We sell action figures through supermarkets and build them on our own lines with our own tooling. For next season we need a battery-driven walking knight robot with a sword and a shield, for indoor play from age five.

1. Volume is 100,000 a year. This is a cheap toy: unit cost comes first, and tooling may be spread over several seasons. Assembly is by hand with ordinary tools.
2. It stands 250 to 310 mm high to the top of the head. It is at most 210 mm wide with sword and shield held upright, and weighs at most 550 g with cells.
3. It runs on two IEC LR6 (AA) cells, each up to 14.5 mm across and 50.5 mm long. That gives 3 V, with 1.8 W drawn while walking and 2 hours of walking from a set.
4. One press on the belly starts walking, a light in the face and sound. The cycle ends by itself.
5. It walks straight ahead on a smooth, hard floor at 25 mm/s or more, with level soles and without falling.
6. Children will hold a leg while it walks. That must not stall the motor. A 20 N pull on a foot, a hand or a piece of armour must break nothing.
7. The arms are posed by hand. Shoulders rise at least 80° forward and elbows bend through at least 70°. They stay where they are put with 20 g in the hand.
8. Sword and shield come out and fit either hand. They must not splinter underfoot, and must have no sharp edges or points.
9. The cells are reached only with a tool, and no screw may get lost when they are changed. A cell put in backwards must make no contact.
10. The colours are white, blue and silver, and must not chip or wear off.
11. It must pass EN 71-1 and EN IEC 62115.

**Design reasoning**

**Walking without balancing**

The walk decides the layout, so I start there. A robot that lifts its feet must bring its weight over one sole. With legs 60 mm apart and soles 53 mm wide, the inner edge of each sole is 3.5 mm from the middle, so the body would have to lean at every step. That takes a second motion and still risks a fall. I keep both feet on the floor and let them shuffle. Each sole has two rollers that turn forward only. The foot going forward rolls, and the one going back grips.

A rigid ankle would tip the sole with the leg. At 5.3° of swing and 51.5 mm between rollers, one roller would lift 4.7 mm. So each leg carries a levelling link, hung 20 mm behind the hip and pinned 20 mm behind the ankle. Leg and link make a parallelogram 98 mm long, and the sole stays level. The four pivots have 0.12 mm of play each, which leaves 4 × 0.06 / 20, or 0.7° each way.

A crank of 3 mm throw works a lever 32.6 mm from the hip, which gives the 5.3°. Each stride is 2 × 98 × sin 5.3° = 18 mm, so a turn could make 36 mm. A roller may lose 1 mm in its axle slot and 2 mm before a tooth catches, twice a turn, and the pivots take more. I expect about 26 mm.

**One motor, and a child's hand on the leg**

A motor in each foot would need leads through moving joints and would cost twice. One 130-size motor lies across the chest and drives both legs from a common crank shaft.

At 550 g and a friction of 0.5, dragging the whole weight takes 2.7 N at the floor. The level foot moves on a radius of 98 mm, so at the crank that is 2.7 × 98 / 32.6 × 3 = 24 mN m. The motor gives 0.6 mN m at 7,000 rpm. Four spur stages make 100.8:1, and with four fifths left that is 48 mN m at 69 rpm. A worm at 40% would leave 24 mN m, with nothing in reserve, and it would lock against a forced leg. Three spur stages need 43-tooth wheels, 22 mm across, and a case about 26 mm deep. The cell bay leaves only 12.2 mm behind the axis, so it is four stages of module 0.5.

The gears are acetal, and the three compound ones turn on 2 mm steel pins. The pins are pressed into the right half of the gearbox. In the left half the lowest has a round seat, and the two upper ones have slots with 0.4 mm of float, so scatter between the mouldings can't keep the case open.

A held leg needs a clutch. On the motor shaft it would have to slip at about 1 mN m, which is hard to set, so it sits at the last gear. A spring presses the gear on a plate with six 30° ramps. At 17 N and a mean radius of 4.15 mm, the ramps alone hold 17 × tan(36 to 41°) × 4.15 = 51 to 61 mN m. With the sliding friction of the gear I estimate 70 to 100 mN m greased. The motor would stall at 220. At 100 mN m the last tooth carries 12.5 N over 2.4 mm of width, about 35 MPa with a form factor of 0.3, against about 65 at acetal's yield. If the clutch runs dry it may reach 170 mN m and near 60 MPa, too much for repeated slipping. A life test must show that the grease lasts, or the last gears must be wider.

A leg forced by hand is another load. 20 N forward or back at the sole makes 20 × 98 = 1,960 N mm at the hip. I don't want that on the crank, so the link's shaft passes through a slot in each lever and stops the leg at 5.5°, just past the stroke. The slot then takes 1,960 / 20 = 98 N. A leg pushed back toward the middle from the end of its stroke still rests on the crank, with 1,960 / 32.6 = 60 N. On the 3.5 mm acetal pin that makes about 16 MPa, a quarter of its yield, which I accept. Pulled sideways, the leg bends the 4 mm hip shaft with 20 × 132 / 6.28 = 420 MPa. Soft wire could take a set there, so both cross shafts are bolt steel, to be hardened to class 8.8, which yields at 640 MPa. E-clips keep the legs on.

**Arms that stay where they are put**

A level arm of about 45 g with 20 g in the hand, 104 mm out, asks for about 43 mN m at the shoulder. Plastic rubbing on plastic would loosen as it creeps, and detents would allow only set angles. I squeeze an O-ring by 15 to 25% in each shoulder, elbow and wrist. I estimate 300 mN m at the shoulder and 120 at the elbow. A smaller ring in each fist grips sword or shield. Both have 5 mm pegs, and the fist sockets are alike.

**Shells, colours and moulds**

At this volume the plastic pieces are injection moulded. Paint chips, so each colour is a piece of its own in coloured resin: white shells, and blue crest, domes, knee caps and insteps, trapped or screwed from hidden sides. They are ABS, which is stiff, holds tapping screws and can be glued. Sword and shield are polypropylene, which bends where ABS would snap, and so is the shield's blue inlay, 1.2 mm thick. The visor is smoked polycarbonate with an LED behind it.

Walls are 1.6 mm, with 0.7° of draft on most ribs and bosses. I part each limb in a plane that holds its joint axes or stands square to them, so the bores form without slides. Only the foot needs a slide, for its two cross holes. Feet, soles, links, knee caps, insteps and domes are alike left and right.

The crank shaft and cross shafts are headed from wire with their collars. Gear pins, ankle pins, axles, clips, rings and most screws are bought to standard sizes. The door's waisted screw is a special; the other tapping screws are all 2.6 mm, in two lengths.

**Cells and wires**

The cells lie across the back under a door with a tongue and one captive screw. A strip of sponge rubber, stuck inside the door, presses them apart. Two ribs beside each plus contact let the cell's pip through but hold off a flat end, so a reversed cell makes no contact.

All wiring stays in torso and head. Five leads plug into one board, each with a different connector, so none fits another's place. Combs and a hook keep them off the cranks.

**Putting it together**

The gearbox closes first, then takes the left crank and the cross shafts. Each leg closes round its foot, link and knee cap, slides on the shafts and is clipped. Mechanism, arms and head are laid in the back half of the torso, the plugs go in, and the front is fixed with five screws from behind. The same screws open it for repair. The work takes screwdrivers, pliers, a pusher for the clips, a hand press, a soldering iron, glue and a hot staking tool, all ordinary.

**Check against the brief**

- Height: met, 280 mm for 250 to 310. Width: met, about 185 mm over shield and forearm, for at most 210.
- Mass: my budget is 400 g. A sum of the pieces with alkaline cells comes nearer 485 g. Both are under 550; to be weighed.
- Supply: 3 V at 0.6 A is 1.8 W. Two hours need 1.2 Ah, about what an alkaline cell gives at that current. To be tested. A 50.5 mm cell leaves its spring 3.5 of the 54 mm between contacts.
- Start, light, sound and self-ending cycle: provided by the belly switch and voice chip; to be tested. Chip and fuse aren't in the model yet.
- Speed: 26 mm × 69 / 60 = 30 mm/s at 3 V, to be tested, as is its balance. At 3,000 rpm per volt it misses the 25 mm/s below about 2.6 V, so for part-used cells the gearing must be faster. It can't steer, so straightness depends on equal grip. With both arms raised the weight may cross the hip line, and the feet then rock through their 0.7°.
- Held leg: the greased clutch slips well below stall; to be tested. It then draws an estimated 1.05 A. A resettable fuse holds less when warm, so with one of 1.1 A a held leg could switch the robot off in a warm room. I take one of 1.35 A. At 40 °C such a fuse keeps about four fifths, or 1.08 A, only 3% above my estimate. The current must be measured, and the clutch spring softened if it is higher. The fuse trips only at about 2.7 A, too much for the 2 A leads, switch and motor plug: they must be 3 A ones, tested for heat just below that.
- 20 N pull: the hardened shaft bears it, with 420 of 640 MPa. The lever's 2 mm ABS round the slot must still be worked out for its 98 N, and thickened if too weak. The whole path through the shells is to be tested.
- Arms: met for range, 90° at the shoulder and 80° at the elbow, for 80° and 70°. Holding is to be tested.
- Sword and shield: they fit either hand. The sword's edges are 1 mm thick. A tip as thin could hurt an eye, so the blade ends in a disc 10 mm across and 4 mm thick. Its rim has a radius of 2 mm, the least that EN 71-1 allows at the tip of a rigid projectile. It must still prove itself in the point test, and a hard thrust at an eye stays a risk for the safety assessment. The corners of hilt and shield need the point test too. Splintering is to be tested, above all at the shield's thin inlay. ABS would snap there, so it is polypropylene too, with its mould cut for the greater shrinkage.
- Door and reversed cells: met. The screw's waist keeps it in the door, and the ribs hold a flat end 0.55 mm off the contact. In a plain bay, though, the upper cell would sink by about 1.7 mm, and by 1.5 × 0.8 = 1.2 mm more if both were 13.5 mm across and not 14.3. Its pip must find the 6.6 mm gap between the ribs. A 5.5 mm pip has only (6.6 − 5.5) / 2 = 0.55 mm to spare, so it could land on a rib and leave the robot dead. Fixed rests wide enough for a 14.5 mm cell would let a 13.5 mm one stray 0.5 mm each way, too near that. So two low rails part the cells, and the sponge strip on the door presses them against the bay's walls. Thick cells then lie 7.84 mm from the middle of the bay and thin ones 8.33 mm. The gaps between the ribs lie at 8.05 mm, so no pip is more than 0.28 mm off. To be tested with thick and thin cells.
- Colours: met, since they go right through the plastic.
- Standards: to be tested.
- Cost: not costed. The many shells and 35 tapping screws are where assembly time will go.

**Open points**

- Sword tip: the point test and the safety assessment hold up its release.
- Heat just below the fuse's trip current: this test, with 3 A leads, switch and motor plug, holds up only these and the board.
- Gears and levers: the faster gearing, the clutch's life test and the sum for the lever's slot hold up their moulds and the gearbox's.

design.py (build123d, millimetres) builds the pieces and their assembly, and ends with product, the parts list, where each made piece names the folder of its shop programs. Its other words: bodies: what moves as one, the first standing still; joins: how the copies of a body hold; joints: a tree, each at 0 in the pose drawn; holds_by: the pair that keeps a setting, or hand, or load; loose: taken away before the rest moves; stops: copies that meet at the end of a range; loops: pins that close a linkage; couples: gears, screws, belts and cables; rolls: how it runs on the floor; cables: drawn only; order: each copy with the way it comes from, and how far; show: about six seconds of the product at work; along: threaded on before the wire is fixed; yearly: how many are made in a year; spec: the ratings, loads, sizes and flows of such a product; turn: leaves its place by turning; drives: what moves each axis; tools: tool points with their payload. Part 1 of 3:

FILE: design.py
"""Walking knight robot: a battery toy with sword and shield. It faces -y; its left side is +x."""

import math
from bisect import bisect
from collections import namedtuple
from functools import cache
from itertools import accumulate

from build123d import *


# ---- Mouldings and screws
WALL = 1.6
RIB = 1.2
DRAFT, PIN_DRAFT = 0.7, 0.55
SHUT_OFF = 3  # draft where the mould's halves slide shut on each other
GATE_ROOM = 0.6  # for the vestige of a gate
LEAD_IN = 0.3
PLAY = 0.1  # round a trapped piece
RUN, SLIDE = 0.1, 0.25  # clearance of a gear on its ground pin, and of a moulding that turns in another
TIGHT = 0.04  # interference of press fits, to which a knurl adds; half of it round a thin pin in ABS
SCREW_D, SCREW_L, LONG_SCREW_L = 2.6, 8, 10
PILOT_D, CLEAR_D, BOSS_D, WELL_D = 2.1, 2.9, 5.2, 5.6
SPIGOT = 1  # a boss enters the other half by this
SEAT = 2.6  # from the parting to the underside of a screw's head

# ---- Axes
LEG_X, HIP_Z, ANKLE_Z = 30, 132, 34
HIP_Y, LINK_Y = -10, 10  # leg and levelling link stand before and behind the body's weight
LINK_BASE, PIVOT_PLAY = LINK_Y - HIP_Y, 0.12  # the four pivots of this parallelogram leave 0.7 deg each way
CRANK_Z, THROW = 163, 3
LEVER_LEAN = math.degrees(math.atan2(-HIP_Y, CRANK_Z - HIP_Z))
LINK_TRAVEL = LINK_BASE * THROW / math.hypot(HIP_Y, CRANK_Z - HIP_Z)  # of the link along the leg, each way
SHOULDER_Z, ELBOW_Z, ARM_X = 214, 176, 64
WRIST_Y, GRIP_Y = -52, -66  # along the forearm from the elbow

# ---- O-rings that brake the joints set by hand, squeezed by 15 to 25%: bore, cord and place on the axis
SHOULDER_RING, SHOULDER_RING_X = (14, 2), 41.7
ELBOW_RING, ELBOW_RING_X = (9, 2), -14.25
WRIST_RING, WRIST_RING_Y = (8.5, 1.5), -47.2
GRIP_RING, GRIP_RING_Z = (4.5, 1.5), 3
RING_GAP = {2: 1.6, 1.5: 1.25}  # the room that each cord gets

# ---- Pose
CRANK_ANGLE = 45  # of the left pin, from the top toward the back
ELBOW_DROP = {1: 16, -1: 9}  # forearm below level, left and right
WRIST_ROLL = {1: -7, -1: 0}
SHIELD_TURN = -4
SWORD_OUT = 31  # its round boss above the middle of the fist

# ---- Torso. Rows: place along the body, then its extent across and through the parting, and fullness. Points: (x, y, z) of the left half
CHEST = [(0, 186, 231, -26, 32, 3), (14, 187, 233, -26, 31, 3), (26, 189, 232, -24, 28, 3), (36, 193, 230, -20, 22, 2.7), (44, 198, 228, -13, 13, 2.3)]
CHEST_LIMIT = [(41, 0, 240), (41, 0, 199), (36, 0, 188), (0, 0, 180), (40, -40, 238), (40, -24, 205), (39, -14, 197), (0, -27, 191), (0, -40, 205), (40, -40, 222), (40, 30, 238), (40, 30, 202), (0, 30, 183)]
ABDOMEN = [(33, 0, 206), (33.5, 0, 188), (31.5, 0, 181.5), (25, 0, 175.5), (0, 0, 171.5), (0, -28.5, 200), (0, -25, 173), (13, -22.5, 177), (21, -23, 200), (24, -15, 177), (30, -14, 183), (31, -14, 200), (20, 21, 200), (20, 18, 178), (30, 13, 184), (31, 14, 200)]
WAIST = [(158, -27, 27, -20, 20, 3), (168, -26, 26, -19.5, 19.5, 3), (184, -24, 24, -19, 19, 3)]
BELT = [(0, 0, 168.5), (27, 0, 167.5), (35, 0, 163.5), (37.5, 0, 153), (35.5, 0, 147.5), (14, 0, 136), (15, -23.5, 167), (27, -16, 166), (33, -13, 162.5), (35.5, -12, 153), (33.5, -14, 148.5), (15, -25, 139.5), (17, -25.5, 153), (15, 21, 167), (27, 16, 166), (33, 13, 162.5), (35.5, 12, 153), (33.5, 14, 148.5), (15, 22, 139.5), (17, 23, 153)]
GROIN = [(13.9, 0, 150), (14, 0, 116), (9, 0, 111.5), (13, -23, 146), (13, -20, 117), (8.5, -19.5, 113), (13, 20, 146), (13, 20, 117), (8.5, 20, 113)]
BREASTPLATE = [(10.5, -24, 229.5), (16.5, -28, 223), (8.5, -30, 199), (9, -34.5, 224.5), (10, -35, 212), (5, -35.5, 200)]
BUCKLE = [(15, -23, 167), (11, -29.5, 164.5), (11, -29.5, 150.5), (15, -25, 139.5), (8, -29.5, 150.5), (10.5, -31.5, 140.5)]
GROIN_PLATE = [(12, -23, 145), (9.5, -28.5, 145), (9, -28.5, 133.5), (6.3, -26, 117), (8, -20, 113.5)]
BACKPACK = [(32.5, -3, 226), (32.5, -3, 185), (29.5, -3, 181), (31.5, 30, 223), (31.5, 30, 185.3), (29, 30, 182.3), (22.5, 30, 229), (22.5, -3, 230)]
SPINE = [(24.5, -3, 190), (24.5, -3, 152), (12, -3, 146), (23.5, 23.5, 190), (23.5, 23.5, 156), (11, 23.5, 149)]
COLLAR = [(11, 0, 233.3), (18, 0, 235), (23, 0, 232), (11.5, -15, 232.5), (18, -15, 233.3), (11.6, -25, 230), (17.5, -27, 226), (16.5, -31, 221), (9, -32.5, 203), (9, 0, 200), (14, 14, 233), (19, 14, 233), (17, 22, 228)]
SIDE_PLATES = [[(22, -24, 197), (35, -13, 198), (35, -9, 188), (32, -15.5, 187), (36, -2, 187)], [(21, -24, 196), (30.5, -16, 182), (23, -18.5, 178.5)], [(19, -25, 194), (20.5, -24.3, 194), (11, -24.3, 177), (9, -25, 177)], [(19.5, -25.5, 161), (29, -18.5, 163), (33.5, -15.5, 152.5), (32, -16.5, 150), (21, -24.8, 144.5)]]
BADGE = [(7.2, 223), (7.4, 211.5), (3.5, 205)]
BADGE_FIELD = [(5.6, 221.5), (5.8, 212), (2.6, 206.6)]
TAB_PLATE = [(5.8, -33, 204), (5.8, -33, 198.5), (4, -32.5, 192.5), (5, -28, 190.5)]
BUCKLE_PANELS = [[(14, 166.3), (8.6, 152)], [(8, 150.6), (10, 141.2)]]
GROIN_GROOVES, GROIN_BAND_Z = (121, 123.5, 126, 128.5, 131), 135.5
NUB_Z, NUB_D = 109.5, 8.6
BUTTON_Z, BUTTON_W, BUTTON_H, BEZEL_Y = 157.5, 15, 9, -29.5
TORSO_SCREWS = [(18.5, 224.4), (-18.5, 224.4), (27, 158), (-27, 158), (0, NUB_Z)]
THIGH_ROOM = [(14.05, 0, 110), (14.05, 0, 153), (31, 0, 152.5), (44, 0, 146), (44, 0, 110), (14.3, 17.5, 111), (14.3, 12, 150), (14.3, 17.5, 143), (32, 10, 150), (32, 19.5, 141), (43, 19.5, 111), (43, 12, 144)]

# ---- Cell bay and electrics
BAY_Z, BAY_L, BAY_H, BAY_FLOOR_Y, BAY_WALL, BACK_Y, DOOR_T = 203, 54.6, 30, 13.7, 1.5, 30, 1.5  # takes two IEC LR6 (AA) cells
CELL_D, CELL_L, CELL_PITCH = 14.3, 50.3, 16.1  # the contacts' pitch suits cells from 13.5 to 14.5 across, pressed against the bay's walls
CELL_IN = 0.15  # a cell of CELL_D then lies so much nearer the middle than its contacts
PAD_W, PAD_T, PAD_L = 6, 5, 30  # sponge strip on the door, which presses the cells apart
DOOR_SCREW_Z, DOOR_SEAT_Y, DOOR_CUP_Y, DOOR_CUP_D = 223.2, 27.7, 26.4, 7.5
DOOR_SCREW_L, DOOR_WAIST_D, DOOR_WAIST_L = 12, 1.8, 6.5  # wound once through a pilot hole in the door, the screw stays there on its waist
STRIP, CONTACT_W, CONTACT_H, TAG_W, TAG_L, TAG_HOLE_D, TAG_HOLE_Y = 0.3, 6, 14, 4, 6, 1.6, -4
POLE_RIB_GAP, POLE_RIB_PROUD, POLE_RIB_H = 6.6, 0.55, 10.5  # an LR6 pip (5.5 at most, 1 high at least) passes between them; a cell's flat end doesn't
CELL_SPRING_WIRE, CELL_SPRING_D, CELL_SPRING_FREE, CELL_SPRING_L = 0.4, 4.5, 8.5, BAY_L - 2 * STRIP - CELL_L  # presses cells from 49.2 to 50.5 long
SPEAKER_Z, SPEAKER_Y, SPEAKER_D, STRAP_Y, STRAP_SCREW_X = 168, 20.8, 28, 14.7, 18.8
SWITCH_Z, SWITCH_Y, SWITCH_SCREW_X, SWITCH_TRAVEL = 121, 16.7, 7.5, 3
COMB_Z, COMB_Y, COMB_X = 150, 12.5, (4, 6)  # holds the switch wires away from the cranks
KEY_COMB_Z, KEY_COMB_Y, KEY_COMB_X = 181, -16.5, (-13, -11)  # holds the button's wires likewise
HOOK_Z = 204  # on the gearbox, for the motor's wires
BOARD_T, BOARD_HOLE_D = 1.6, 2.9
BOARD_X, BOARD_Y, BOARD_Z = 21, 2, BAY_Z  # upright beside the gearbox, on posts of the back half
BOARD_W, BOARD_H, BOARD_CORNER, BOARD_HOLES = 34, 20, 2.5, [(-13.5, 6), (13.5, 6)]
BOARD_SCREWS = [(BOARD_X - v, BOARD_Z + u) for u, v in BOARD_HOLES]
SOCKET_PITCH, SOCKET_END = 6.2, -9  # the sockets stand side by side, their outer ends in line
# JST EH, PH and ZH, and Molex PicoBlade: pitch, post, its tail and its hole; the housing past the end posts, and to each side of them; height bare and mated
Series = namedtuple("Series", "pitch post tail hole end back front high mated")
EH, PH = Series(2.5, 0.64, 3.2, 1, 2.5, 2.2, 1.6, 6, 8.1), Series(2, 0.6, 3.4, 0.75, 1.95, 2.8, 1.7, 6, 8)
ZH, PICOBLADE = Series(1.5, 0.5, 2.7, 0.73, 1.5, 2.2, 1.3, 4.5, 5.6), Series(1.25, 0.35, 2.3, 0.5, 1.5, 1.15, 2.05, 4.2, 5.7)
# Series and poles: no two leads have the same plug, so none can take another's place. The speaker's middle pole is vacant
SOCKETS = {"supply": (EH, 2), "motor": (PH, 2), "lamp": (ZH, 2), "speaker": (ZH, 3), "button": (PICOBLADE, 2)}
POLES = {name: [((k - 2) * SOCKET_PITCH, SOCKET_END + series.end + n * series.pitch) for n in reversed(range(count))] for k, (name, (series, count)) in enumerate(SOCKETS.items())}
KEY_Y, KEY_W, KEY_H, KEY_SCREW_X, KEY_TRAVEL = -18, 31, 13, 12, 0.25

# ---- Gearbox
MODULE, SHIFT, SPREAD = 0.5, 0.3, 0.05
STAGES = [(8, 28), (10, 30), (10, 30), (10, 32)]  # pinion and wheel, from the motor on
CENTRES = [MODULE * (a + b) / 2 + SPREAD for a, b in STAGES]
MOTOR_Z, *GEAR_Z = [CRANK_Z + sum(CENTRES[k:]) for k in range(4)]
WHEEL_T, PINION_T, GEAR_X = 2.3, 3.6, (-5.8, -3.1, -0.4)
GEAR_GATE, GATE_POCKET_D = (4, 0), 2.4  # the gate of a compound gear is sunk in its flat face
CASE_X, CASE_INNER_X, CASE_WALL = (-8, 10.3), (-6.3, 8.8), 1.3
CASE = [(-15.3, 126.7), (15.3, 126.7), (15.3, 137), (10.5, 142), (10.5, 186), (11.7, 192), (11.7, 212), (5.5, 222), (-5.5, 222), (-11.7, 212), (-11.7, 193), (-18, 188), (-18, 178), (-10.5, 173), (-10.5, 142), (-15.3, 137)]
CASE_Y = 11.7  # half its depth at the motor
CASE_SCREWS = [(-1, 147), (-13, 183), (0, 217)]
PIN_D, GEAR_PIN_L, PIN_X, PIN_GRIP, SHAFT_D, CROSS_SHAFT_D, CRANK_PIN_D = 2, 20, -11, 5, 3, 4, 3.5
CRANK_SHAFT_L, CROSS_SHAFT_L, SADDLE_D, JOURNAL_D, CRANK_D = 26, 68, 8, 6, 10
PIN_FLOAT = 0.4  # of the two upper gear pins in their slots in the left half, along the line of centres
SHAFT_FLAT = 0.9  # from the axis, square to the throw: the two like cranks go on only 180 deg apart
HUB_TIGHT = 0.1  # interference of clutch plate and cranks on the smooth crank shaft: it holds the clutch spring's thrust
JOURNAL_SWELL = 0.05  # a crank's journal is moulded so much smaller, and grows as it is pressed on
COLLAR_D, COLLAR_T = 5, 1.5  # upset on all three shafts
CLIP_X, CLIP_TILT, CLIP_GROOVE_D, CLIP_D, CLIP_T = 28.85, 28, 3.2, 7, 0.6  # DIN 6799 3.2 keeps each leg on the hip shaft
OUTPUT_X, CLUTCH_X, COLLAR_X = 3.1, 5.7, -4
CLUTCH_T, CLUTCH_TEETH, CLUTCH_RISE, CLUTCH_RAMP, CLUTCH_R = 2, 6, 0.5, 30, 5
MOTOR_SHAFT_L, MOTOR_PINION_X, MOTOR_PINION_L = 9, -6.1, 7.9
MOTOR_D, MOTOR_FLATS, MOTOR_CORNER, MOTOR_L, MOTOR_TAB_Y = 20.1, 15.1, 1.5, 25, 6.6  # size 130

# ---- Helmet
HELMET = [(232, -13.5, 13.5, -15, 15, 2.4), (240, -20, 20, -19, 21, 2.4), (249, -21.6, 21.6, -20.3, 25, 2.3), (257, -21.6, 21.6, -21, 26, 2.2), (277, -21.2, 21.2, -21, 25.5, 2.2)]
CROWN = 17.5  # height of the dome
CHIN = [(30, 0, 236), (0, 0, 235), (30, -30, 237), (0, -30, 236), (30, 30, 238), (0, 30, 237), (31, 0, 290), (30, -30, 289), (30, 30, 289)]
EAR = [(20.5, 0, 255), (24, 0, 250.5), (24.5, 0, 246), (22.5, 0, 240.5), (17.5, 0, 236.3), (10, 0, 236.3), (10, 0, 255), (19, -8, 253), (22.5, -6, 249.5), (22.3, -6, 243), (16.5, -9, 237.5), (20, 14, 254), (23, 11, 250), (22, 11, 243), (16, 12, 238)]
CHEEK = [(13.3, -17.5, 246), (16.7, -15, 246.5), (17, -14.5, 238.5), (13, -17, 237), (20, -8, 248), (19, -7, 239)]
CHEEK_RIBS = (239.5, 241.5, 243.5)
VISOR = [(0, 259), (10.3, 262.5), (15.8, 252.3), (12.3, 246.5), (12.6, 243.5), (2.8, 238.7), (1.3, 241.5)]
VISOR_FACE = [(0, -20.5, 266), (1.5, -20.3, 266), (1.5, -18, 234), (0, -18.2, 234), (11, -16.5, 266), (10, -14.8, 234), (19, -9, 266), (18, -8, 234)]
VISOR_PLAN, VISOR_PLAN_Z, VISOR_LEAN = [(0, -20.8), (11, -16.5), (19, -9), (20, 5)], 266, 4  # the hollow follows it
VISOR_LINES = [[(3, 255.5), (8, 257.5), (9.5, 255.5), (12, 256)], [(3, 250), (7, 252), (9, 250.5), (13, 252.5)], [(4, 243), (8.5, 245.5), (9, 248)]]
VISOR_BAR = [(1.3, 258.3), (1, 242.3)]
TEMPLE = [(0, 267), (20, 264.5), (24, 254), (0, 251), (-15, 255), (-11, 263)]  # panel above the ear: (y, z)
CREST = [(2, -19.8, 266.5), (2, -19.6, 268.5), (10, -11.5, 266.3), (9.8, -11.3, 273.5), (10.8, 0, 266), (10.6, 0, 275.7), (6, -10, 279), (6.5, 0, 280), (4.5, 10, 279.3), (7, 14, 266.3), (6.3, 13.7, 275), (0, -15.5, 276)]
CREST_Z, CREST_TAB = 266.5, 14
NECK_D, NECK_STUB_D, NECK_Z = 24, 16, 229
HELMET_SCREWS = [(17.3, 244.5), (-17.3, 244.5)]
VISOR_TAB = (14, 18.3, 250.3, 254.3)
LAMP_Z, LAMP_Y = 251, 3

# ---- Upper arm, about the shoulder axis. Profiles: (radius, place along the axis)
SHOULDER = [(0, 42.2), (15.3, 42.8), (17.5, 46.3), (18.8, 52), (18.8, 58), (17, 65), (12, 70), (0, 71)]
GUARD_AT, GUARD_TILT = (67.5, 227.5), 30
GUARD = [(0, -18), (13, -14.5), (21.5, -9.3), (25.3, -7.3), (26.6, -4.7), (25.5, -1.8), (22.7, 0), (0, 0.8)]
GUARD_WEB = [(51, -18.2, 215), (54, -17.5, 229), (63, -21.5, 227), (68, -19, 214), (57, -18.2, 210), (49, -16, 215), (52, -15, 231), (47.5, 0, 214), (51, 0, 236), (65, 0, 231), (76, 0, 205), (72, -10, 205.5), (62, -9, 203), (60, 0, 202)]  # blends it into the shoulder
DOME_D, DOME_RISE = 41, 5.5
BICEP = [(49, 0, 206), (70, 0, 206), (49.3, 0, 192), (69.7, 0, 192), (49.7, -7, 205), (69.3, -7, 205), (50, -7, 192.3), (69, -7, 192.3), (53, -10.6, 205), (66, -10.6, 205), (53, -10.6, 192.4), (66, -10.6, 192.4)]
TONGUE_X, TONGUE_W, TONGUE_R = 59.5, 18, 10
SHOULDER_D, SHOULDER_WALL_X = 14, 41 - WALL  # stub and the inner face of its bearing
LUG_R, LUG_T, SHOULDER_RANGE = 12, 5.5, (-90, 25)  # two stop lugs
ELBOW_D, ELBOW_PIN_D, ELBOW_RANGE = 9, 6, (-5, 75)  # below level
UPPER_ARM_SCREWS = [(58, 214), (59.5, 191)]
BADGE_AT = (52.5, 210.5)

# ---- Forearm, from the elbow; stations: y, inner and outer x, bottom and top z, corner
FOREARM = [(12, -16.7, 13, -10.5, 6, 2), (4, -17.7, 17, -13.5, 12, 4.5), (-18, -18, 19, -17, 15, 7), (-47, -12.5, 13, -12, 11.5, 4.5), (WRIST_Y, -11.3, 11.3, -11, 10.8, 4)]
FOREARM_FIN = [(19, 13, 5), (19, 13, -3), (21, 2, 9), (21, 2, -8), (21, -18, 8), (21, -18, -7), (17, -36, 3.5), (17, -36, -2.5)]
FOREARM_DISC_Y, FOREARM_LINE_Y, WRIST_D = -25, -23, 11
FOREARM_SCREW = (-38, 0)
FIST = [(13, -10, 10, -10, 10, 3), (8, -13, 13, -12, 12.3, 4), (-8, -12, 13, -11.8, 12.1, 4), (-13, -8.5, 10, -10.5, 10.8, 2.5)]
FIST_PINS = [(-6.5, -5.5), (6, -5.5)]
FINGER_GAPS = (-6, 0, 6)
HAND_PLATE = [(15, 7, 8), (15, 7, -8), (15, -6, 8), (15, -6, -8), (11, 8, 11.3), (11, 8, -11), (11, -9, 11), (11, -9, -10.7)]
THUMB = [(-15, 7, 8), (-15, 7, -2.5), (-14.8, -6, 8), (-14.8, -6, -1.5), (-10, 7.5, 11.5), (-10, -8, 11.2)]
GRIP_D, GRIP_MOUTH_Z = 5, 11.2  # the socket opens in a funnel from there up

# ---- Leg, about its own middle plane; rows: z, front and back y, outer and inner side
LEG = [(20, -23, 23, -21.3, 21.3, 2.5), (32, -24.5, 25, -22.3, 22.3, 2.5), (45, -25, 26, -23, 23, 2.5), (62, -22.5, 25, -21, 20.8, 2.5), (77, -18.5, 19.5, -17.3, 16.3, 2.6), (92, -16, 17, -16, 14.3, 2.8), (112, -16.5, 17, -16.4, 13.5, (3.6, 2.6)), (126, -17.5, 18, -16.2, 13.5, (3.8, 2.5)), (148, -17.5, 18, -15.5, 13.5, (3.8, 2.4))]
THIGH_DOME = 18
CUFF = [(0, -32, 36), (0, -23, 34.5), (0, 20, 29), (0, 34, 30), (12, -23, 32.5), (22, -12, 26), (26, -2, 24), (26, 10, 24.5), (12, 32, 28), (30, -30, 10), (30, 32, 10), (0, -36, 9), (0, 36, 9)]
KNEE_GUARD = [(0, 0, 111.5), (0, -24.3, 111), (6.2, -24, 110.5), (0, -26.3, 101), (6.3, -26, 101), (14, -13, 106), (13.5, 0, 104), (14.3, -16, 92), (6.5, -22.5, 77), (0, -22.8, 76), (13, -8, 78), (0, 0, 75)]
KNEE_Z, KNEE_DISC_D, KNEE_REACH = 94, 19, {1: 19.8, -1: 18.3}
KNEE_CAP = [(0, 101), (6.2, 100.6), (11, 97.5), (12.4, 91.5), (6, 79), (0, 78.6)]  # top and bottom lean enough for the leg's mould to shut there
KNEE_FACE = [(3.5, -28, 103), (3.5, -28.2, 94), (3.5, -24.8, 76), (7, -27, 103), (7, -27.2, 94), (7, -23.5, 76), (14, -18, 103), (14, -19.5, 94), (14, -14, 76)]
KNEE_CORNERS = [(3.5, -27.9, 100.5), (6.2, -27, 100.3), (10.7, -22.3, 97.3), (12, -20.7, 91.5), (5.4, -24.2, 79.3), (3.5, -25, 79.1), (3.5, -28.1, 94), (7, -26.9, 94)]  # the cap's hollow follows them
SHIN_PLATE = [(0, -19, 75), (0, -35, 76), (0, -35, 15), (0, -2, 15), (8, -18.3, 69), (15, -15.3, 56), (25, -7, 24), (25, -33, 24), (15, -33, 56), (25, -4, 16)]
CALF_PLATE = [(0, 8, 86), (0, 35, 87), (0, 5, 15), (0, 35, 15), (26, 9, 78), (26, 5, 62), (26, 6, 16), (26, 33, 78), (26, 33, 16)]
SHIN_RIDGES = (43, 50)
SHIN_STUDS = ((-16, 65), (-8.5, 38), 9)  # first, last, how many
THIGH_LINE_Z = 114
LEVER_SCREW_Z = 124.5
SHIN_SCREWS = [(-19.3, 57), (1, 45)]
LEVER_X, LEVER_T, LEVER_W, LEVER_HUB_D, LEVER_CUP_D = 14.3, 2, 12, 7.6, 8
LINK_T, LINK_W, LINK_HUB_D, LINK_FUNNEL_D, LINK_GUIDES = 2.8, 8, 7.4, 6.4, (58, 83, 113)
FORK, ANKLE_PIN_L, LINK_PIN_L = 6, 30, 16
ANKLE_BOSS_X = FORK / 2 + 2.9

# ---- Foot, under the ankle
SOLE_Z, DECK_Z, FOOT_R = 1, 8.7, 2.5
APRON_Y, APRON_T, APRON_Z = HIP_Y - 6.3, 1.8, ANKLE_Z + 2  # on the instep cap: hides the fork, and ends inside the shin
FOOT = [(13, -52, 1), (22, -37, 1), (26.5, -8, 1), (26.5, 10, 1), (20, 38, 1), (12.9, -51.8, 4), (26.3, -8, 6), (26.3, 10, 6), (12.5, -49.5, 9.5), (20.3, -26, 25), (23.4, -9, 25), (23.4, 11, 25), (16, 31, 34), (18, 27, 34), (19.5, 37.5, 6)]
FOOT_SIDE = [(-60, 9), (-43, 9), (-27, 22), (-18, 23), (7, 14), (12, 9), (20, 9), (27.5, 32), (45, 33), (45, 50), (-60, 50)]
INSTEP = [(11.5, -46.5, 8.7), (16.5, -34, 8.7), (21.8, -8, 8.7), (21.8, 10, 8.7), (15.5, 27, 8.7), (11, -45.5, 13), (15.6, -30.5, 22), (21, -8, 20), (21, 10, 19.5), (15, 26.5, 21), (11.5, -28, 29), (14.5, -10, 29.5), (14, 8, 28), (9, 17, 27)]
TOE_PLATES = [[(7.5, -46.2, 12), (7, -46, 15.3), (5.5, -40.3, 21.5), (7, -38, 19)], [(7, -38.7, 22), (7.5, -34.7, 26), (8, -33, 23)], [(8, -35, 25), (8, -34, 26.6), (8.5, -30, 29.6), (9, -28, 27)]]
WING_RIBS, TOE_LINE_Y = (-24, -18, -12), -41
ROLLER_Y, ROLLER_D, ROLLER_W, ROLLER_FLOAT, AXLE_L = (-31.5, 20), 10, 8, 1, 16
RATCHET_D, RATCHET_W, RATCHET_TEETH, RATCHET_DEPTH, PAWL_Y = 9.8, 3, 15, 1, -4.75  # the pawl ends so far before the axle
SOLE_SCREWS = [(12, -4), (-12, -4)]

# ---- Shield and sword: (across, along), for the shield of the right half
SHIELD_RIM = [(18.5, 69), (22.5, 68.5), (25, 60.5), (29, 53.5), (33.5, 45), (36, 34), (35, 21.5), (30, 10), (23, 1), (20.5, -5.5), (19.5, -14.5), (18, -26), (13, -39), (8.5, -52.5), (5, -66)]
SHIELD_NOTCH = [(6, 39.5), (8, 44), (16.5, 51.5), (17, 61.5)]
SHIELD_PLATE = [(6, 41), (7, 45.5), (17, 52.5), (23, 46), (27, 37), (27.5, 27.5), (26, 16.5), (17.5, 6), (15, -3), (14, -24), (9, -36), (5, -47.5)]
SHIELD_Y = [(3.5, 21.5), (21, 35), (22.5, 33), (4.9, 15.5), (4, -6), (1, -41)]
SHIELD_SLASHES = [[(11, 9.5), (22, 19), (23, 17.3), (12.5, 7.6)], [(9.7, 6.3), (12.5, 5.5), (11.7, -5), (9.2, -6.5)], [(9.2, -11), (11.5, -10), (10.7, -19), (8.7, -20)]]
SHIELD_CHANNEL = [(22.5, 21.5), (8.2, 9), (7.2, -21), (10.5, -26.5), (12.8, -22), (13.9, 6.3), (25, 16.8)]
SHIELD_POINT = [(4.3, -46), (3.6, -65)]
SHIELD_R, SHIELD_Y0, SHIELD_T = 95, -20, 1.9  # bow of its face, the face before the peg, its wall
SHIELD_PEG, PEG_ROOT_D, BUMPER_Y = (-5, 12.8), 7, -16.4
INLAY_PINS = [(12, 25.8), (-12, 25.8), (0, -16)]
BLADE = [(4.5, 102), (13, 30), (12.3, 26), (0, 15), (-12.5, 30), (-4.5, 102)]
TIP_D, TIP_T, TIP_Z = 10, 4, 101  # the disc with a round rim in which the blade ends
HILT = [(9, 24), (9, 19), (4.5, 15), (4, 4), (-5, 4.5), (-14.5, 11), (-13, 14), (-4, 13), (-7, 18), (-8.5, 26)]
BLADE_PANEL = [(0, 84), (3.5, 72), (4, 44), (7, 31), (0, 22), (-7, 31), (-4, 44), (-3.5, 72)]
BLADE_FULLER = [(0, 64), (1.6, 58), (1.6, 41), (3.8, 33), (0, 27.5)]
POMMEL_D, GRIP_L, GRIP_RIBS = 14, 32, (-17.5, 1.3, 8)  # first rib, pitch, how many


# ---- Shapes that mouldings are made of
FRONT, BACK, OUTER, INNER = -1, 1, 1, -1
UPRIGHT = Plane((0, 0, 0), (0, 0, 1), (0, 1, 0))  # rows along z, parted at y = 0
SIDEWAYS = Plane((0, 0, 0), (0, 0, 1), (-1, 0, 0))  # rows along z, parted at x = 0


def section(x, y0, y1, z0, z1, above, below, side, slope):
    """Half a drafted superellipse, which starts 1 behind the parting."""
    y, half, high, power = (y0 + y1) / 2, (y1 - y0) / 2, (z1 if side > 0 else z0) + side, above if side > 0 else below
    lean = min(slope * abs(high), 0.6 * half)
    turns = [k * math.pi / 400 for k in range(401)]
    rise = [abs(math.sin(t)) ** (2 / power) if 0 < k < 400 else 0 for k, t in enumerate(turns)]
    fine = [Vector(x, y + (half - lean * r) * math.copysign(abs(math.cos(t)) ** (2 / power), math.cos(t)), high * r - side) for t, r in zip(turns, rise)]
    run = [0, *accumulate((b - a).length for a, b in zip(fine, fine[1:]))]
    spots = [(bisect(run, s := run[-1] * k / 12) - 1, s) for k in range(1, 12)]
    points = [fine[0], *(fine[i] + (fine[i + 1] - fine[i]) * ((s - run[i]) / (run[i + 1] - run[i])) for i, s in spots), fine[-1]]
    ways = [Vector(0, -lean, way * high).normalized() * (run[-1] / 12) for way in (1, -1)]
    return Wire([Edge.make_spline(points, ways, parameters=list(range(13)), scale=False), Edge.make_line(fine[-1], fine[0])])


def evened(rows, count):
    """Rows at even steps, on curves that pass through the given ones and never overshoot them."""
    steps = [math.hypot(b[0] - a[0], max(abs(v - u) for u, v in zip(a[1:5], b[1:5]))) for a, b in zip(rows, rows[1:])]
    rates = [[(v - u) / h for u, v in zip(a, b)] for a, b, h in zip(rows, rows[1:], steps)]
    slopes = [rates[0], *([2 * p * q / (p + q) if p * q > 0 else 0 for p, q in zip(a, b)] for a, b in zip(rates, rates[1:])), rates[-1]]
    out = []
    for i in range(count):
        s, k = i * sum(steps) / (count - 1), 0
        while k < len(steps) - 1 and s > steps[k]:
            s, k = s - steps[k], k + 1
        t, h = s / steps[k], steps[k]
        out.append([(1 + 2 * t) * (1 - t) ** 2 * a + t * (1 - t) ** 2 * h * p + t * t * (3 - 2 * t) * b + t * t * (t - 1) * h * q for a, b, p, q in zip(rows[k], rows[k + 1], slopes[k], slopes[k + 1])])
    return out


def body(rows, at, side, inset=0.0, dome=0.0, count=12):
    """One half of a smooth body through rows, inset all round; dome closes its last end."""
    rows = [(*r[:5], *(r[5] if isinstance(r[5], tuple) else (r[5], r[5]))) for r in rows]
    near = lambda k: (rows[max(k - 1, 0)], rows[min(k + 1, len(rows) - 1)])
    slope = lambda k, i: (near(k)[1][i] - near(k)[0][i]) / (near(k)[1][0] - near(k)[0][0])
    rows = [(r[0], *(r[i] + inset * math.hypot(1, slope(k, i)) * (1 if i % 2 else -1) for i in range(1, 5)), *r[5:]) for k, r in enumerate(rows)]
    if dome:
        x, y0, y1, z0, z1, *powers = rows.pop()
        y = (y0 + y1) / 2
        rows += [(x - dome + (dome - inset) * math.sqrt(1 - f * f), y + (y0 - y) * f, y + (y1 - y) * f, z0 * f, z1 * f, *powers) for f in (1, 0.97, 0.93, 0.87, 0.8, 0.7, 0.6, 0.5, 0.4, 0.3, 0.2, 0.1)]
    rows = evened(rows, count)
    steep = [min(math.hypot(1, slope(k, 1), slope(k, 2)), 4) for k in range(count)]
    return Solid.make_loft([at * section(*r, side, 0.025 * s) for r, s in zip(rows, steep)])


def polygon(points):
    return Face(Wire.make_polygon(points))


def facets(points, inset=0.0):
    """The convex, faceted solid round the points, inset all round."""
    with BuildPart() as hull:
        ConvexPolyhedron(list(dict.fromkeys(tuple(map(float, p)) for p in points)))
    if not inset:
        return hull.part.solid()
    planes, corners = [(f.normal_at(), f.normal_at().dot(f.center()) - inset) for f in hull.faces()], {}
    for normal, level in planes:
        flat = Plane(normal * level, z_dir=normal)
        ring = [flat.origin + flat.x_dir * a + flat.y_dir * b for a, b in ((900, 900), (-900, 900), (-900, -900), (900, -900))]
        for other, limit in planes:
            over = [other.dot(p) - limit for p in ring]
            edges = zip(ring, ring[1:] + ring[:1], over, over[1:] + over[:1])
            ring = [p for a, b, u, v in edges for p in [a] * (u < 1e-7) + ([a + (b - a) * (u / (u - v))] if min(u, v) < -1e-7 and max(u, v) > 1e-7 else [])]
        corners.update({tuple(round(v, 4) for v in p): tuple(p) for p in ring})
    return facets(corners.values())


def shrunk(points, by):
    """The points drawn in, so that their box is smaller all round."""
    spans = [(min(v), max(v)) for v in zip(*points)]
    return [[v + by * (1 - 2 * (v - low) / (high - low)) for v, (low, high) in zip(p, spans)] for p in points]


def swollen(solid, radius):
    """The solid grown all round, which rounds its edges."""
    return solid.offset_3d(None, radius, kind=Kind.ARC)


def softened(points, radius, inset=0.0):
    """A faceted solid whose edges are all rounded, inset all round. Inside a wall they keep at least half of it as their radius."""
    radius = max(radius, 1.5 * inset)
    return swollen(facets(shrunk(points, radius)), radius - inset)


def doubled(points, side):
    """The points on one side of y = 0 and their mirror images."""
    return [(x, s * y, z) for x, y, z in points if y * side >= 0 for s in (1, -1)]


def paired(points):
    """Points of the left half and their mirror images."""
    return [(s * x, *rest) for x, *rest in points for s in (1, -1)]


def flipped(points):
    return [(-x, *rest) for x, *rest in points]


def whole(outline):
    """The closed outline of which this is the half."""
    return outline + [(-x, y) for x, y in outline[::-1] if x]


def rooted(points, axis=1, root=0.0):
    """The points of an armour plate, and its drafted root on the parting."""
    middle = [sum(p[i] for p in points) / len(points) for i in range(3)]
    spread = lambda p, i: p[i] + math.copysign(0.03 * abs(p[axis] - root), p[i] - middle[i])
    return points + [tuple(root if i == axis else spread(p, i) for i in range(3)) for p in points]


def spot(axis, at, level):
    """A point from its two other coordinates, in the order x, y, z, and its level on the axis."""
    return Vector(*at[:"xyz".index(axis)], level, *at["xyz".index(axis):])


def grown(outline, by):
    turn = math.copysign(1, sum(a[0] * b[1] - a[1] * b[0] for a, b in zip(outline, outline[1:] + outline[:1])))
    normals = [Vector(b[1] - a[1], a[0] - b[0]).normalized() * turn for a, b in zip(outline, outline[1:] + outline[:1])]
    return [tuple(Vector(p) + (m + n) * (by / (1 + m.dot(n))))[:2] for p, m, n in zip(outline, normals[-1:] + normals, normals)]


def block(axis, outline, start, end, draft=DRAFT):
    """A prism of this outline at start, which narrows toward end by the draft (widens, if that is negative)."""
    low = [spot(axis, p, start) for p in outline]
    high = [spot(axis, p, end) for p in grown(outline, -abs(end - start) * math.tan(math.radians(draft)))]
    sides = [polygon([low[k - 1], low[k], high[k], high[k - 1]]) for k in range(len(low))]
    return Solid(Shell([polygon(low), polygon(high), *sides])).fix()


def square(u0, u1, v0, v1):
    return [(u0, v0), (u1, v0), (u1, v1), (u0, v1)]


def rib(axis, u0, u1, v0, v1, start, end):
    """A rib whose free edge is at start, and which thickens toward its root."""
    return block(axis, square(u0, u1, v0, v1), start, end, -DRAFT)


def peg(axis, at, d, start, end, draft=DRAFT):
    """A round of diameter d at start, which narrows toward end by the draft."""
    foot, length = spot(axis, at, start), abs(end - start)
    base = Plane(foot, spot(axis, (0.8, 0.6), 0), spot(axis, at, end) - foot)
    return Solid.make_cone(d / 2, d / 2 - length * math.tan(math.radians(draft)), length, base) if draft else Solid.make_cylinder(d / 2, length, base)


def turned(profile, origin, way, inset=0.0, smooth=False):
    """A solid of revolution from (radius, place) pairs that begin and end on the axis; smooth rounds all but the end faces."""
    way = Vector(way).normalized()
    out = Vector(0, 1, 0) if abs(way.Y) < 0.5 else Vector(1, 0, 0)
    if inset:
        profile = [(0, profile[0][1] + inset), *grown(whole(profile), -inset)[1:len(profile) - 1], (0, profile[-1][1] - inset)]
    points = [Vector(origin) + out * r + way * h for r, h in profile]
    if smooth:
        rim = Wire([Edge.make_line(*points[:2]), Edge.make_spline(points[1:-1]), Edge.make_line(*points[-2:]), Edge.make_line(points[-1], points[0])])
    else:
        rim = Wire.make_polygon(points)
    return Solid.revolve(Face(rim), 360, Axis(origin, way))


def bore(axis, at, d, start, end, draft=0.0):
    """A hole with a lead-in at its mouth, which lies at start; it narrows toward end by the draft."""
    r, length = d / 2, abs(end - start)
    profile = [(0, -1), (r + LEAD_IN, -1), (r + LEAD_IN, 0), (r, LEAD_IN), (r - length * math.tan(math.radians(draft)), length), (0, length)]
    return turned(profile, spot(axis, at, start), spot(axis, (0, 0), end - start))


def journal(axis, at, d, start, end):
    """A drafted bore with a lead-in, which is d across at its floor."""
    return bore(axis, at, d + 2 * abs(end - start) * math.tan(math.radians(PIN_DRAFT)), start, end, PIN_DRAFT)


def fused(*solids):
    return solids[0].fuse(*solids[1:])


def common(a, b):
    """The solids that two shapes share."""
    return list(a.intersect(b).solids())


def blended(a, b, radius):
    """Two solids behind y = 0 as one, with the crease between them rounded."""
    a, b = (s.split(Plane((0, -0.5, 0), z_dir=(0, 1, 0))) for s in (a, b))
    both = a.fuse(b)
    return both.fillet(radius, [e for e in new_edges(a, b, combined=both) if e.bounding_box().max.Y > 0])


def parting(axis, side):
    return Plane((0, 0, 0), z_dir=spot(axis, (0, 0), side))


def octagons(stations):
    """Corner points of bevelled sections along y, with a slight ridge on the parting for draft."""
    return [(x, y + dy, z) for y, x0, x1, z0, z1, c in stations for x, z, dy in ((0, z1 + 0.3, 0), (0, z0 - 0.3, 0), (x0 + c, z1, 0), (x0, z1 - c, 0), (x0, z0 + c, 0), (x0 + c, z0, 0), (x1 - c, z1, 0), (x1, z1 - c, 0), (x1, z0 + c, 0), (x1 - c, z0, 0))] + [(0, y + way * 0.3, z) for (y, _, _, z0, z1, _), way in ((stations[0], 1), (stations[-1], -1)) for z in (z0, z1)]


# ---- Outer bodies. Each gives at least the half on one side of its parting; with an inset, the room inside it
@cache
def torso_skin(side, inset=0.0):
    chest_rows = [(-x, *rest) for x, *rest in CHEST[:0:-1]] + CHEST
    chest = common(body(chest_rows, Plane.XZ, -side, inset, count=15), facets(paired(CHEST_LIMIT), inset))
    rounded = [doubled(paired(p), side) for p in (ABDOMEN, BELT, GROIN)] + ([rooted(paired(BREASTPLATE), root=3)] if side == FRONT else [paired(SPINE)])
    if side == BACK:
        backpack = softened(paired(BACKPACK), WALL, inset)
        chest = [*chest, backpack] if inset else [blended(*chest, backpack, WALL / 2)]
    plates = [facets(rooted(paired(p), root=3), inset) for p in (TAB_PLATE, BUCKLE, GROIN_PLATE) if side == FRONT]
    return fused(*chest, body(WAIST, UPRIGHT, side, inset, count=4), *(softened(p, WALL, inset) for p in rounded), *plates)


@cache
def helmet_dome(side, inset=0.0):
    return body(HELMET, UPRIGHT, side, inset, CROWN, 16)


def neck(inset=0.0):
    r = NECK_D / 2
    return turned([(0, NECK_Z - 0.3), (r, NECK_Z + 0.3), (r, 243), (0, 245)], (0, 0, 0), (0, 0, 1), inset)


@cache
def helmet_skin(side, inset=0.0):
    return fused(*common(helmet_dome(side, inset), facets(paired(CHIN), inset)), *(softened(doubled(p, side), 3, inset) for p in (EAR, flipped(EAR))), neck(inset))


def guard_axis():
    tilt = math.radians(GUARD_TILT)
    return (GUARD_AT[0], 0, GUARD_AT[1]), (math.cos(tilt), 0, math.sin(tilt))


@cache
def upper_arm_skin(side, inset=0.0):
    if side == BACK:
        return upper_arm_skin(FRONT, inset).mirror(Plane.XZ)
    half, r = TONGUE_W / 2, TONGUE_R
    tongue = [(TONGUE_X + s * (half - dx), y, z) for s in (1, -1) for y, dx in ((0, 0.05), (r - 2, 0.3), (2 - r, 0.3), (r, 2.3), (-r, 2.3)) for z in (200, ELBOW_Z - 0.5 + abs(y) / 10)]
    barrel = turned([(0, -half - 0.3), (r - 2.2, 0.2 - half), (r - 0.1, 2.4 - half), (r - 0.1, half - 2.4), (r - 2.2, half - 0.2), (0, half + 0.3)], (TONGUE_X, 0, ELBOW_Z), (1, 0, 0), inset)
    return fused(turned(SHOULDER, (0, 0, SHOULDER_Z), (1, 0, 0), inset, True), turned(GUARD, *guard_axis(), inset, True), *(facets(doubled(p, FRONT), inset) for p in (BICEP, GUARD_WEB)), facets(tongue, inset), barrel)


@cache
def forearm_skin(inset=0.0):
    return fused(softened(octagons(FOREARM), 4, inset), softened(rooted(FOREARM_FIN, 0, 3), WALL, inset))


@cache
def fist_skin(inset=0.0):
    return softened(octagons(FIST), 3.5, inset)


def fist_plate(side, inset=0.0):
    """The back of the hand, or the thumb."""
    return softened(rooted(HAND_PLATE if side == OUTER else THUMB, 0, 3 * side), WALL, inset)


@cache
def leg_loft(side, inset=0.0):
    return body(LEG, SIDEWAYS, -side, inset, THIGH_DOME, 24)


def knee_disc(side, inset=0.0):
    disc = peg("x", (0, KNEE_Z), KNEE_DISC_D - 2 * inset, side * (KNEE_REACH[side] - inset), side * 8, -3)
    return disc.fillet(inset / 2, [disc.edges().filter_by(GeomType.CIRCLE).sort_by(SortBy.RADIUS)[0]]) if inset else disc


@cache
def leg_skin(side, inset=0.0):
    return fused(leg_loft(side, inset), softened(paired(KNEE_GUARD), WALL, inset), knee_disc(side, inset))


def bow(inset=0.0):
    """The round that the shield's face is part of."""
    return Solid.make_cylinder(SHIELD_R - inset, 240, Plane((0, SHIELD_Y0 + SHIELD_R, -120), (0, 1, 0), (0, 0, 1)))


# ---- Screw joints between half shells: a boss in one half, a well in the other
def boss(axis, at, start, end, d=BOSS_D, hole=PILOT_D):
    """A bored boss whose tip is at start."""
    way = math.copysign(1, end - start)
    return peg(axis, at, d, start, end, -DRAFT).cut(peg(axis, at, hole, start, start + way * 9.5 * hole, PIN_DRAFT))


def bosses(axis, places, side):
    return [boss(axis, at, -SPIGOT * side, 40 * side) for at in places]


def spigots(axis, places, side):
    r = BOSS_D / 2 - PLAY
    profile = [(0, 0), (r, 0), (r, SPIGOT - LEAD_IN), (r - LEAD_IN, SPIGOT), (0, SPIGOT)]
    return [turned(profile, spot(axis, at, 0), spot(axis, (0, 0), -side)).cut(bore(axis, at, PILOT_D, -SPIGOT * side, side)) for at in places]


def tubes(axis, places, side):
    return [peg(axis, at, WELL_D + 2 * RIB, -2 * side, 40 * side, -DRAFT) for at in places]


def wells(axis, places, side, d=WELL_D):
    return [peg(axis, at, d, SEAT * side, 45 * side, -DRAFT) for at in places]


def screw_holes(axis, places, side):
    return [p for at in places for p in (peg(axis, at, CLEAR_D, -side, (SEAT + 1) * side, 0), peg(axis, at, BOSS_D, SPIGOT * side, -side, -DRAFT))]


def mirrored(part):
    with BuildPart() as other:
        add(mirror(part, about=Plane.YZ, mode=Mode.PRIVATE))
    return other.part


def rounded_block(plane, width, height, radius, length, draft=DRAFT):
    """A drafted prism with round corners, from the plane onward."""
    with BuildPart() as prism:
        with BuildSketch(plane):
            if radius < height / 2:
                RectangleRounded(width, height, radius)
            else:
                SlotOverall(width, height)
        extrude(amount=length, taper=draft)
    return prism.part.solid()


def facing(y, z, side=FRONT, x=0):
    """A plane across the body that looks to the front or the back."""
    return Plane((x, y, z), (1, 0, 0), (0, side, 0))


def saddle(side, start, end, more=0.0):
    """The oblong boss round both cross shafts, by which the torso holds the gearbox."""
    return rounded_block(Plane((side * start, (HIP_Y + LINK_Y) / 2, HIP_Z), (0, 1, 0), (side, 0, 0)), LINK_BASE + SADDLE_D + more, SADDLE_D + more, SADDLE_D, end - start)


# ---- Torso
def torso_openings(side):
    """Where neck and arms pass the parting."""
    r, stub = NECK_D / 2 + 0.15, NECK_STUB_D / 2
    neck_seat = turned([(0, NECK_Z - 4), (stub, NECK_Z - 4), (stub, NECK_Z - 0.05), (r, NECK_Z + 0.15), (r, 240), (0, 240)], (0, 0, 0), (0, 0, 1))
    neck_key = block("y", square(-stub - 2.1, stub + 2.1, NECK_Z - 3, NECK_Z + 1), -side, 1.6 * side, 0)
    wall = SHOULDER_WALL_X + WALL
    ramps = [block("z", [(s * (wall - 0.75), -side), (s * (wall + 0.3), 3.2 * side), (s * (wall + 0.3), -side)], SHOULDER_Z - 10, SHOULDER_Z + 10, 0) for s in (1, -1)]  # lead the shoulder rings in
    return [neck_seat, neck_key, *ramps, *(peg("x", (0, SHOULDER_Z), SHOULDER_D + SLIDE, s * 36, s * 44, 0) for s in (1, -1))]


def thigh_rooms():
    thigh = [(x, s * y, z) for x, y, z in THIGH_ROOM for s in (1, -1)]
    return [facets(thigh), facets(flipped(thigh))]


def saddle_seats(side):
    """Their round ends hold the gearbox; the flanks open toward the parting."""
    r = SADDLE_D / 2 + PLAY
    return [fused(saddle(s, 11, 15, 2 * PLAY), block("y", square(s * 11, s * 15, HIP_Z - r, HIP_Z + r), LINK_BASE / 2 * side, -side, -SHUT_OFF)) for s in (1, -1)]


def torso_ribs(side):
    """Neck seat, and the stops of the shoulders."""
    back = math.radians(SHOULDER_RANGE[1])
    stops = [(LUG_T / 2, LUG_T / 2 + 3, LUG_R - 2), (8, LUG_R if side == BACK else 20, LUG_R * math.sin(back) + LUG_T / 2 * math.cos(back))]  # arm raised, arm back
    pairs = [rib("y", s * (SHOULDER_WALL_X - 2.7), s * 42, SHOULDER_Z - side * near, SHOULDER_Z - side * far, y * side, 30 * side) for s in (1, -1) for near, far, y in stops]
    return [rib("y", -13.3, 13.3, NECK_Z - 1.8, 240, -side, 35 * side), *pairs]


def comb(places, y, z, side):
    """A rib with a slot for each wire."""
    slots = [block("y", square(x - 0.5, x + 0.5, z - 1, z + 3), y + 0.6 * side, y - 3.5 * side, 0) for x in places]
    return rib("y", places[0] - 1.7, places[-1] + 1.7, z, z + RIB, y - 1.5 * side, 26 * side).cut(*slots)


def collar():
    return [facets(COLLAR), facets(flipped(COLLAR))]


def button_hole():
    return rounded_block(facing(BEZEL_Y + 3, BUTTON_Z), BUTTON_W + 0.4, BUTTON_H + 0.4, BUTTON_H, 6, 0)


def make_torso_front():
    board_bosses = [boss("y", (s * KEY_SCREW_X, BUTTON_Z), KEY_Y, -40) for s in (1, -1)]
    side_plates = [facets(rooted(q, root=1)) for p in SIDE_PLATES for q in (p, flipped(p))]
    grooves = [facets(paired([(3.5, -29, z + 0.8), (3.5, -29, z - 0.8), (3.2, y + 0.1, z - 0.55), (3.2, y - 0.1, z + 0.55)])) for z in GROIN_GROOVES for y in [-25.4 - 0.15 * (z - 117)]]
    grooves += [block("y", square(-11, 11, GROIN_BAND_Z - 0.35, GROIN_BAND_Z + 0.35), -28.1, -29.5, -10)]
    panels = [p for outline in BUCKLE_PANELS for p in common(facets(rooted(paired(BUCKLE), root=3), -0.6), block("y", whole(outline), -22.5, -34, 1.5))]
    case_rest = rib("y", -5, 7, 195.5, 195.5 + RIB, -CASE_Y - PLAY, -35)
    with BuildPart() as front:
        add(torso_skin(FRONT))
        add([*collar(), *side_plates, *panels, block("y", whole(BADGE), -34, -36.2, 8), peg("y", (0, NUB_Z), NUB_D, 1, -13, 2)])
        add([block("y", whole(BADGE_FIELD), -35.6, -37, -20), *grooves], mode=Mode.SUBTRACT)
        add(torso_skin(FRONT, WALL).cut(*bosses("y", TORSO_SCREWS[:-1], FRONT), peg("y", (0, NUB_Z), NUB_D - 1, 4, -25, -DRAFT), *torso_ribs(FRONT), *board_bosses, case_rest, comb(KEY_COMB_X, KEY_COMB_Y, KEY_COMB_Z, FRONT)), mode=Mode.SUBTRACT)
        split(bisect_by=parting("y", FRONT))
        add([*torso_openings(FRONT), *thigh_rooms(), *saddle_seats(FRONT), button_hole(), peg("y", (0, NUB_Z), PILOT_D, 0, -11, PIN_DRAFT)], mode=Mode.SUBTRACT)
        add(spigots("y", TORSO_SCREWS, FRONT))
    return front.part


def bay(more=0.0):
    """Its corners are round, but for the ends of the floor, where the contacts stand."""
    box = block("y", square(-BAY_L / 2 - more, BAY_L / 2 + more, BAY_Z - BAY_H / 2 - more, BAY_Z + BAY_H / 2 + more), BAY_FLOOR_Y - more, BACK_Y + 2, -DRAFT)
    floor, corners, _ = box.edges().group_by(Axis.Y)
    return box.fillet(BAY_WALL / 2 + more, corners if more else corners + floor.filter_by(Axis.X))


def door_outline(more=0.0):
    x, low, high = BAY_L / 2 + 1.6, BAY_Z - BAY_H / 2 - 1.6, BAY_Z + BAY_H / 2 + 1.6
    return grown(whole([(x, low), (x, high), (6, high), (4.2, DOOR_SCREW_Z + 3.9)]), more)


def door_catch():
    """Room for the door's tongue under the back wall."""
    return block("y", square(-6.3, 6.3, BAY_Z - BAY_H / 2 - 3.9, BAY_Z - BAY_H / 2), BACK_Y - DOOR_T + PLAY, BAY_FLOOR_Y - 3, -SHUT_OFF)

def door_screw_seat(more=0.0):
    """Room for the door's cup and for the screw's thread once it has backed out, and the pilot hole."""
    steps = [(DOOR_CUP_D + 0.3, DOOR_CUP_Y), (SCREW_D + 1, DOOR_SEAT_Y - DOOR_WAIST_L - 0.4), (PILOT_D, DOOR_SEAT_Y - DOOR_SCREW_L - 0.7)]
    return [peg("y", (0, DOOR_SCREW_Z), d + 2 * more, floor - more, BACK_Y, -PIN_DRAFT) for d, floor in steps]


def switch_pocket(more=0.0):
    return block("y", square(-10.1 - more, 10.1 + more, SWITCH_Z - 3 - more, SWITCH_Z + 3 + more), SWITCH_Y + WALL - more, 22, -DRAFT)


def contact_places():
    """x of each contact's back and z of its tag: minus, plus, and the two of the bridge."""
    return [(s * BAY_L / 2, BAY_Z + t * CELL_PITCH / 2) for s, t in ((1, 1), (1, -1), (-1, 1), (-1, -1))]


def pole_ribs():
    """A pair beside each plus contact: a cell that lies the wrong way round rests on them and makes no contact."""
    face, near = BAY_L / 2 - STRIP - POLE_RIB_PROUD, POLE_RIB_GAP / 2
    return [rib("y", s * face, s * (BAY_L / 2 + 0.7), z + t * near, z + t * (near + RIB), BAY_FLOOR_Y + POLE_RIB_H, BAY_FLOOR_Y - 0.5) for s in (1, -1) for z in [BAY_Z - s * CELL_PITCH / 2] for t in (1, -1)]


def cell_rails():
    """Two low rails between the cells: they keep each where the door's pad can press it against its wall."""
    return [rib("y", -20, 20, BAY_Z + s * 2.1, BAY_Z + s * 3.3, BAY_FLOOR_Y + 1.5, BAY_FLOOR_Y - 0.5) for s in (1, -1)]


def back_windows():
    grille = [block("y", square(-half, half, SPEAKER_Z + dz - 0.8, SPEAKER_Z + dz + 0.8), 20, 25, 0) for dz in range(-9, 10, 3) for half in [math.sqrt(11.7**2 - (abs(dz) + 0.8) ** 2)]]
    switch = [block("y", square(-3.4, 3.4, SWITCH_Z - 1.9, SWITCH_Z + 1.9), SWITCH_Y - 1, 22, 0), *(peg("y", (s * SWITCH_SCREW_X, SWITCH_Z), 2.3, SWITCH_Y - 1, 22, 0) for s in (1, -1))]
    tags = [block("y", square(x, x - math.copysign(STRIP + 2 * PLAY, x), z - TAG_W / 2 - PLAY, z + TAG_W / 2 + PLAY), BAY_FLOOR_Y - 3, BAY_FLOOR_Y + 0.5, 0) for x, z in contact_places()]
    return grille + switch + tags


def make_torso_back():
    door_y = BACK_Y - DOOR_T
    speaker_seat = peg("y", (0, SPEAKER_Z), SPEAKER_D + 2.4, SPEAKER_Y - 1.5, 26, -DRAFT).cut(peg("y", (0, SPEAKER_Z), SPEAKER_D + 0.1, SPEAKER_Y, 15, -DRAFT), peg("y", (0, SPEAKER_Z), SPEAKER_D - 4, 15, 27, 0))
    inside = [bay(BAY_WALL), block("y", door_outline(3.2), door_y - 1.4, BACK_Y + 2, -DRAFT), speaker_seat, comb(COMB_X, COMB_Y, COMB_Z, BACK), rib("y", -5, 7, 195.5, 195.5 + RIB, CASE_Y + PLAY, BAY_FLOOR_Y)]
    inside += [rib("y", -half, half, BAY_Z + BAY_H / 2, 230, y, BACK_Y) for half, y in ((BOSS_D / 2, DOOR_SEAT_Y - DOOR_SCREW_L - 1.9), (3.2, DOOR_SEAT_Y - DOOR_WAIST_L - 1.8), (DOOR_CUP_D / 2 + 1.4, DOOR_CUP_Y - 1.4))]
    inside += [rib("y", -14, 14, SWITCH_Z - 4.5, SWITCH_Z + 4.5, SWITCH_Y, 22)]
    motor_end = CASE_X[0] - MOTOR_L - 0.2
    inside += [rib("y", motor_end - RIB, motor_end, MOTOR_Z - 2, MOTOR_Z + 2, MOTOR_D / 2 - 2, 28)]  # keeps the motor in its sleeve
    inside += [boss("y", (s * STRAP_SCREW_X, SPEAKER_Z), STRAP_Y, 30) for s in (1, -1)]
    inside += [boss("y", at, BOARD_Y, BAY_FLOOR_Y) for at in BOARD_SCREWS]
    inside += [rib("y", BOARD_X + 0.2, BOARD_X + 0.2 + RIB, BOARD_Z - 3, BOARD_Z + 3, BOARD_Y, BAY_FLOOR_Y), rib("y", BOARD_X + 1, BAY_L / 2 + 1, BOARD_Z + 2.5, BOARD_Z + 2.5 + RIB, BOARD_Y, BAY_FLOOR_Y)]  # back the sockets
    inside += [rib("y", x - 3, x + 3, BAY_Z + BAY_H / 2, z + 7, BAY_FLOOR_Y - 1, BACK_Y) for x, z in TORSO_SCREWS[:2]]  # ties the upper tubes to the bay
    with BuildPart() as back:
        add(torso_skin(BACK))
        add([*collar(), peg("y", (0, NUB_Z), NUB_D, -1, 9, 2)])
        add(torso_skin(BACK, WALL).cut(*tubes("y", TORSO_SCREWS, BACK), *torso_ribs(BACK), *inside), mode=Mode.SUBTRACT)
        split(bisect_by=parting("y", BACK))
        add([bay(), block("y", door_outline(0.15), door_y, BACK_Y + 1, -DRAFT), door_catch(), *door_screw_seat(), switch_pocket()], mode=Mode.SUBTRACT)
        add([*torso_openings(BACK), *thigh_rooms(), *saddle_seats(BACK), *back_windows(), *wells("y", TORSO_SCREWS, BACK), *screw_holes("y", TORSO_SCREWS, BACK)], mode=Mode.SUBTRACT)
        add(pole_ribs() + cell_rails())
    return back.part


def make_battery_door():
    door_y, low = BACK_Y - DOOR_T, BAY_Z - BAY_H / 2 - 1.6
    with BuildPart() as door:
        with BuildSketch(Plane.XZ.offset(-BACK_Y)):
            Polygon(*door_outline(), align=None)
        extrude(amount=DOOR_T, dir=(0, -1, 0))
        add(peg("y", (0, DOOR_SCREW_Z), DOOR_CUP_D, door_y + 0.5, DOOR_CUP_Y))
        add([peg("y", (0, DOOR_SCREW_Z), 5.3, DOOR_SEAT_Y, BACK_Y + 1, -DRAFT), peg("y", (0, DOOR_SCREW_Z), PILOT_D, DOOR_CUP_Y - 1, BACK_Y, 0)], mode=Mode.SUBTRACT)
        add(block("y", square(-6, 6, low - 1.6, low + 1.4), door_y, door_y - 1.3))  # tongue
        with BuildSketch(Plane.XZ.offset(-BACK_Y)):  # finger grooves
            with Locations((0, BAY_Z + 9)), GridLocations(0, 2.5, 1, 3):
                SlotOverall(14, 1.2)
        extrude(amount=0.4, dir=(0, -1, 0), mode=Mode.SUBTRACT)
    return door.part


BUTTON_FLOAT = 0.3  # at its flange, so that no tolerance holds the switch pressed


def make_belly_button():
    inner = BEZEL_Y + WALL + BUTTON_FLOAT
    with BuildPart() as button:
        with BuildSketch(facing(inner, BUTTON_Z)):
            SlotOverall(BUTTON_W, BUTTON_H)
        extrude(amount=WALL + 2.3, taper=1)
        fillet(button.edges().group_by(Axis.Y)[0], 1)
        with BuildSketch(facing(inner, BUTTON_Z, BACK)):  # flange
            SlotOverall(BUTTON_W + 1.8, BUTTON_H + 1.8)
        extrude(amount=1)
        with BuildSketch(facing(inner + 1, BUTTON_Z)):
            SlotOverall(BUTTON_W - 2.6, BUTTON_H - 2.6)
        extrude(amount=WALL + 1.9, taper=1, mode=Mode.SUBTRACT)
        add(block("y", square(-3.2, 3.2, BUTTON_Z - 3.5, BUTTON_Z + 3.5), inner - 2.8, KEY_Y - 4.1, 2))  # socket for the switch
        add([peg("y", (0, BUTTON_Z), 3.5 + SLIDE, KEY_Y - 5, KEY_Y, 0), peg("y", (0, BUTTON_Z), 2.6, KEY_Y - 4, inner - 2.5)], mode=Mode.SUBTRACT)
    return button.part
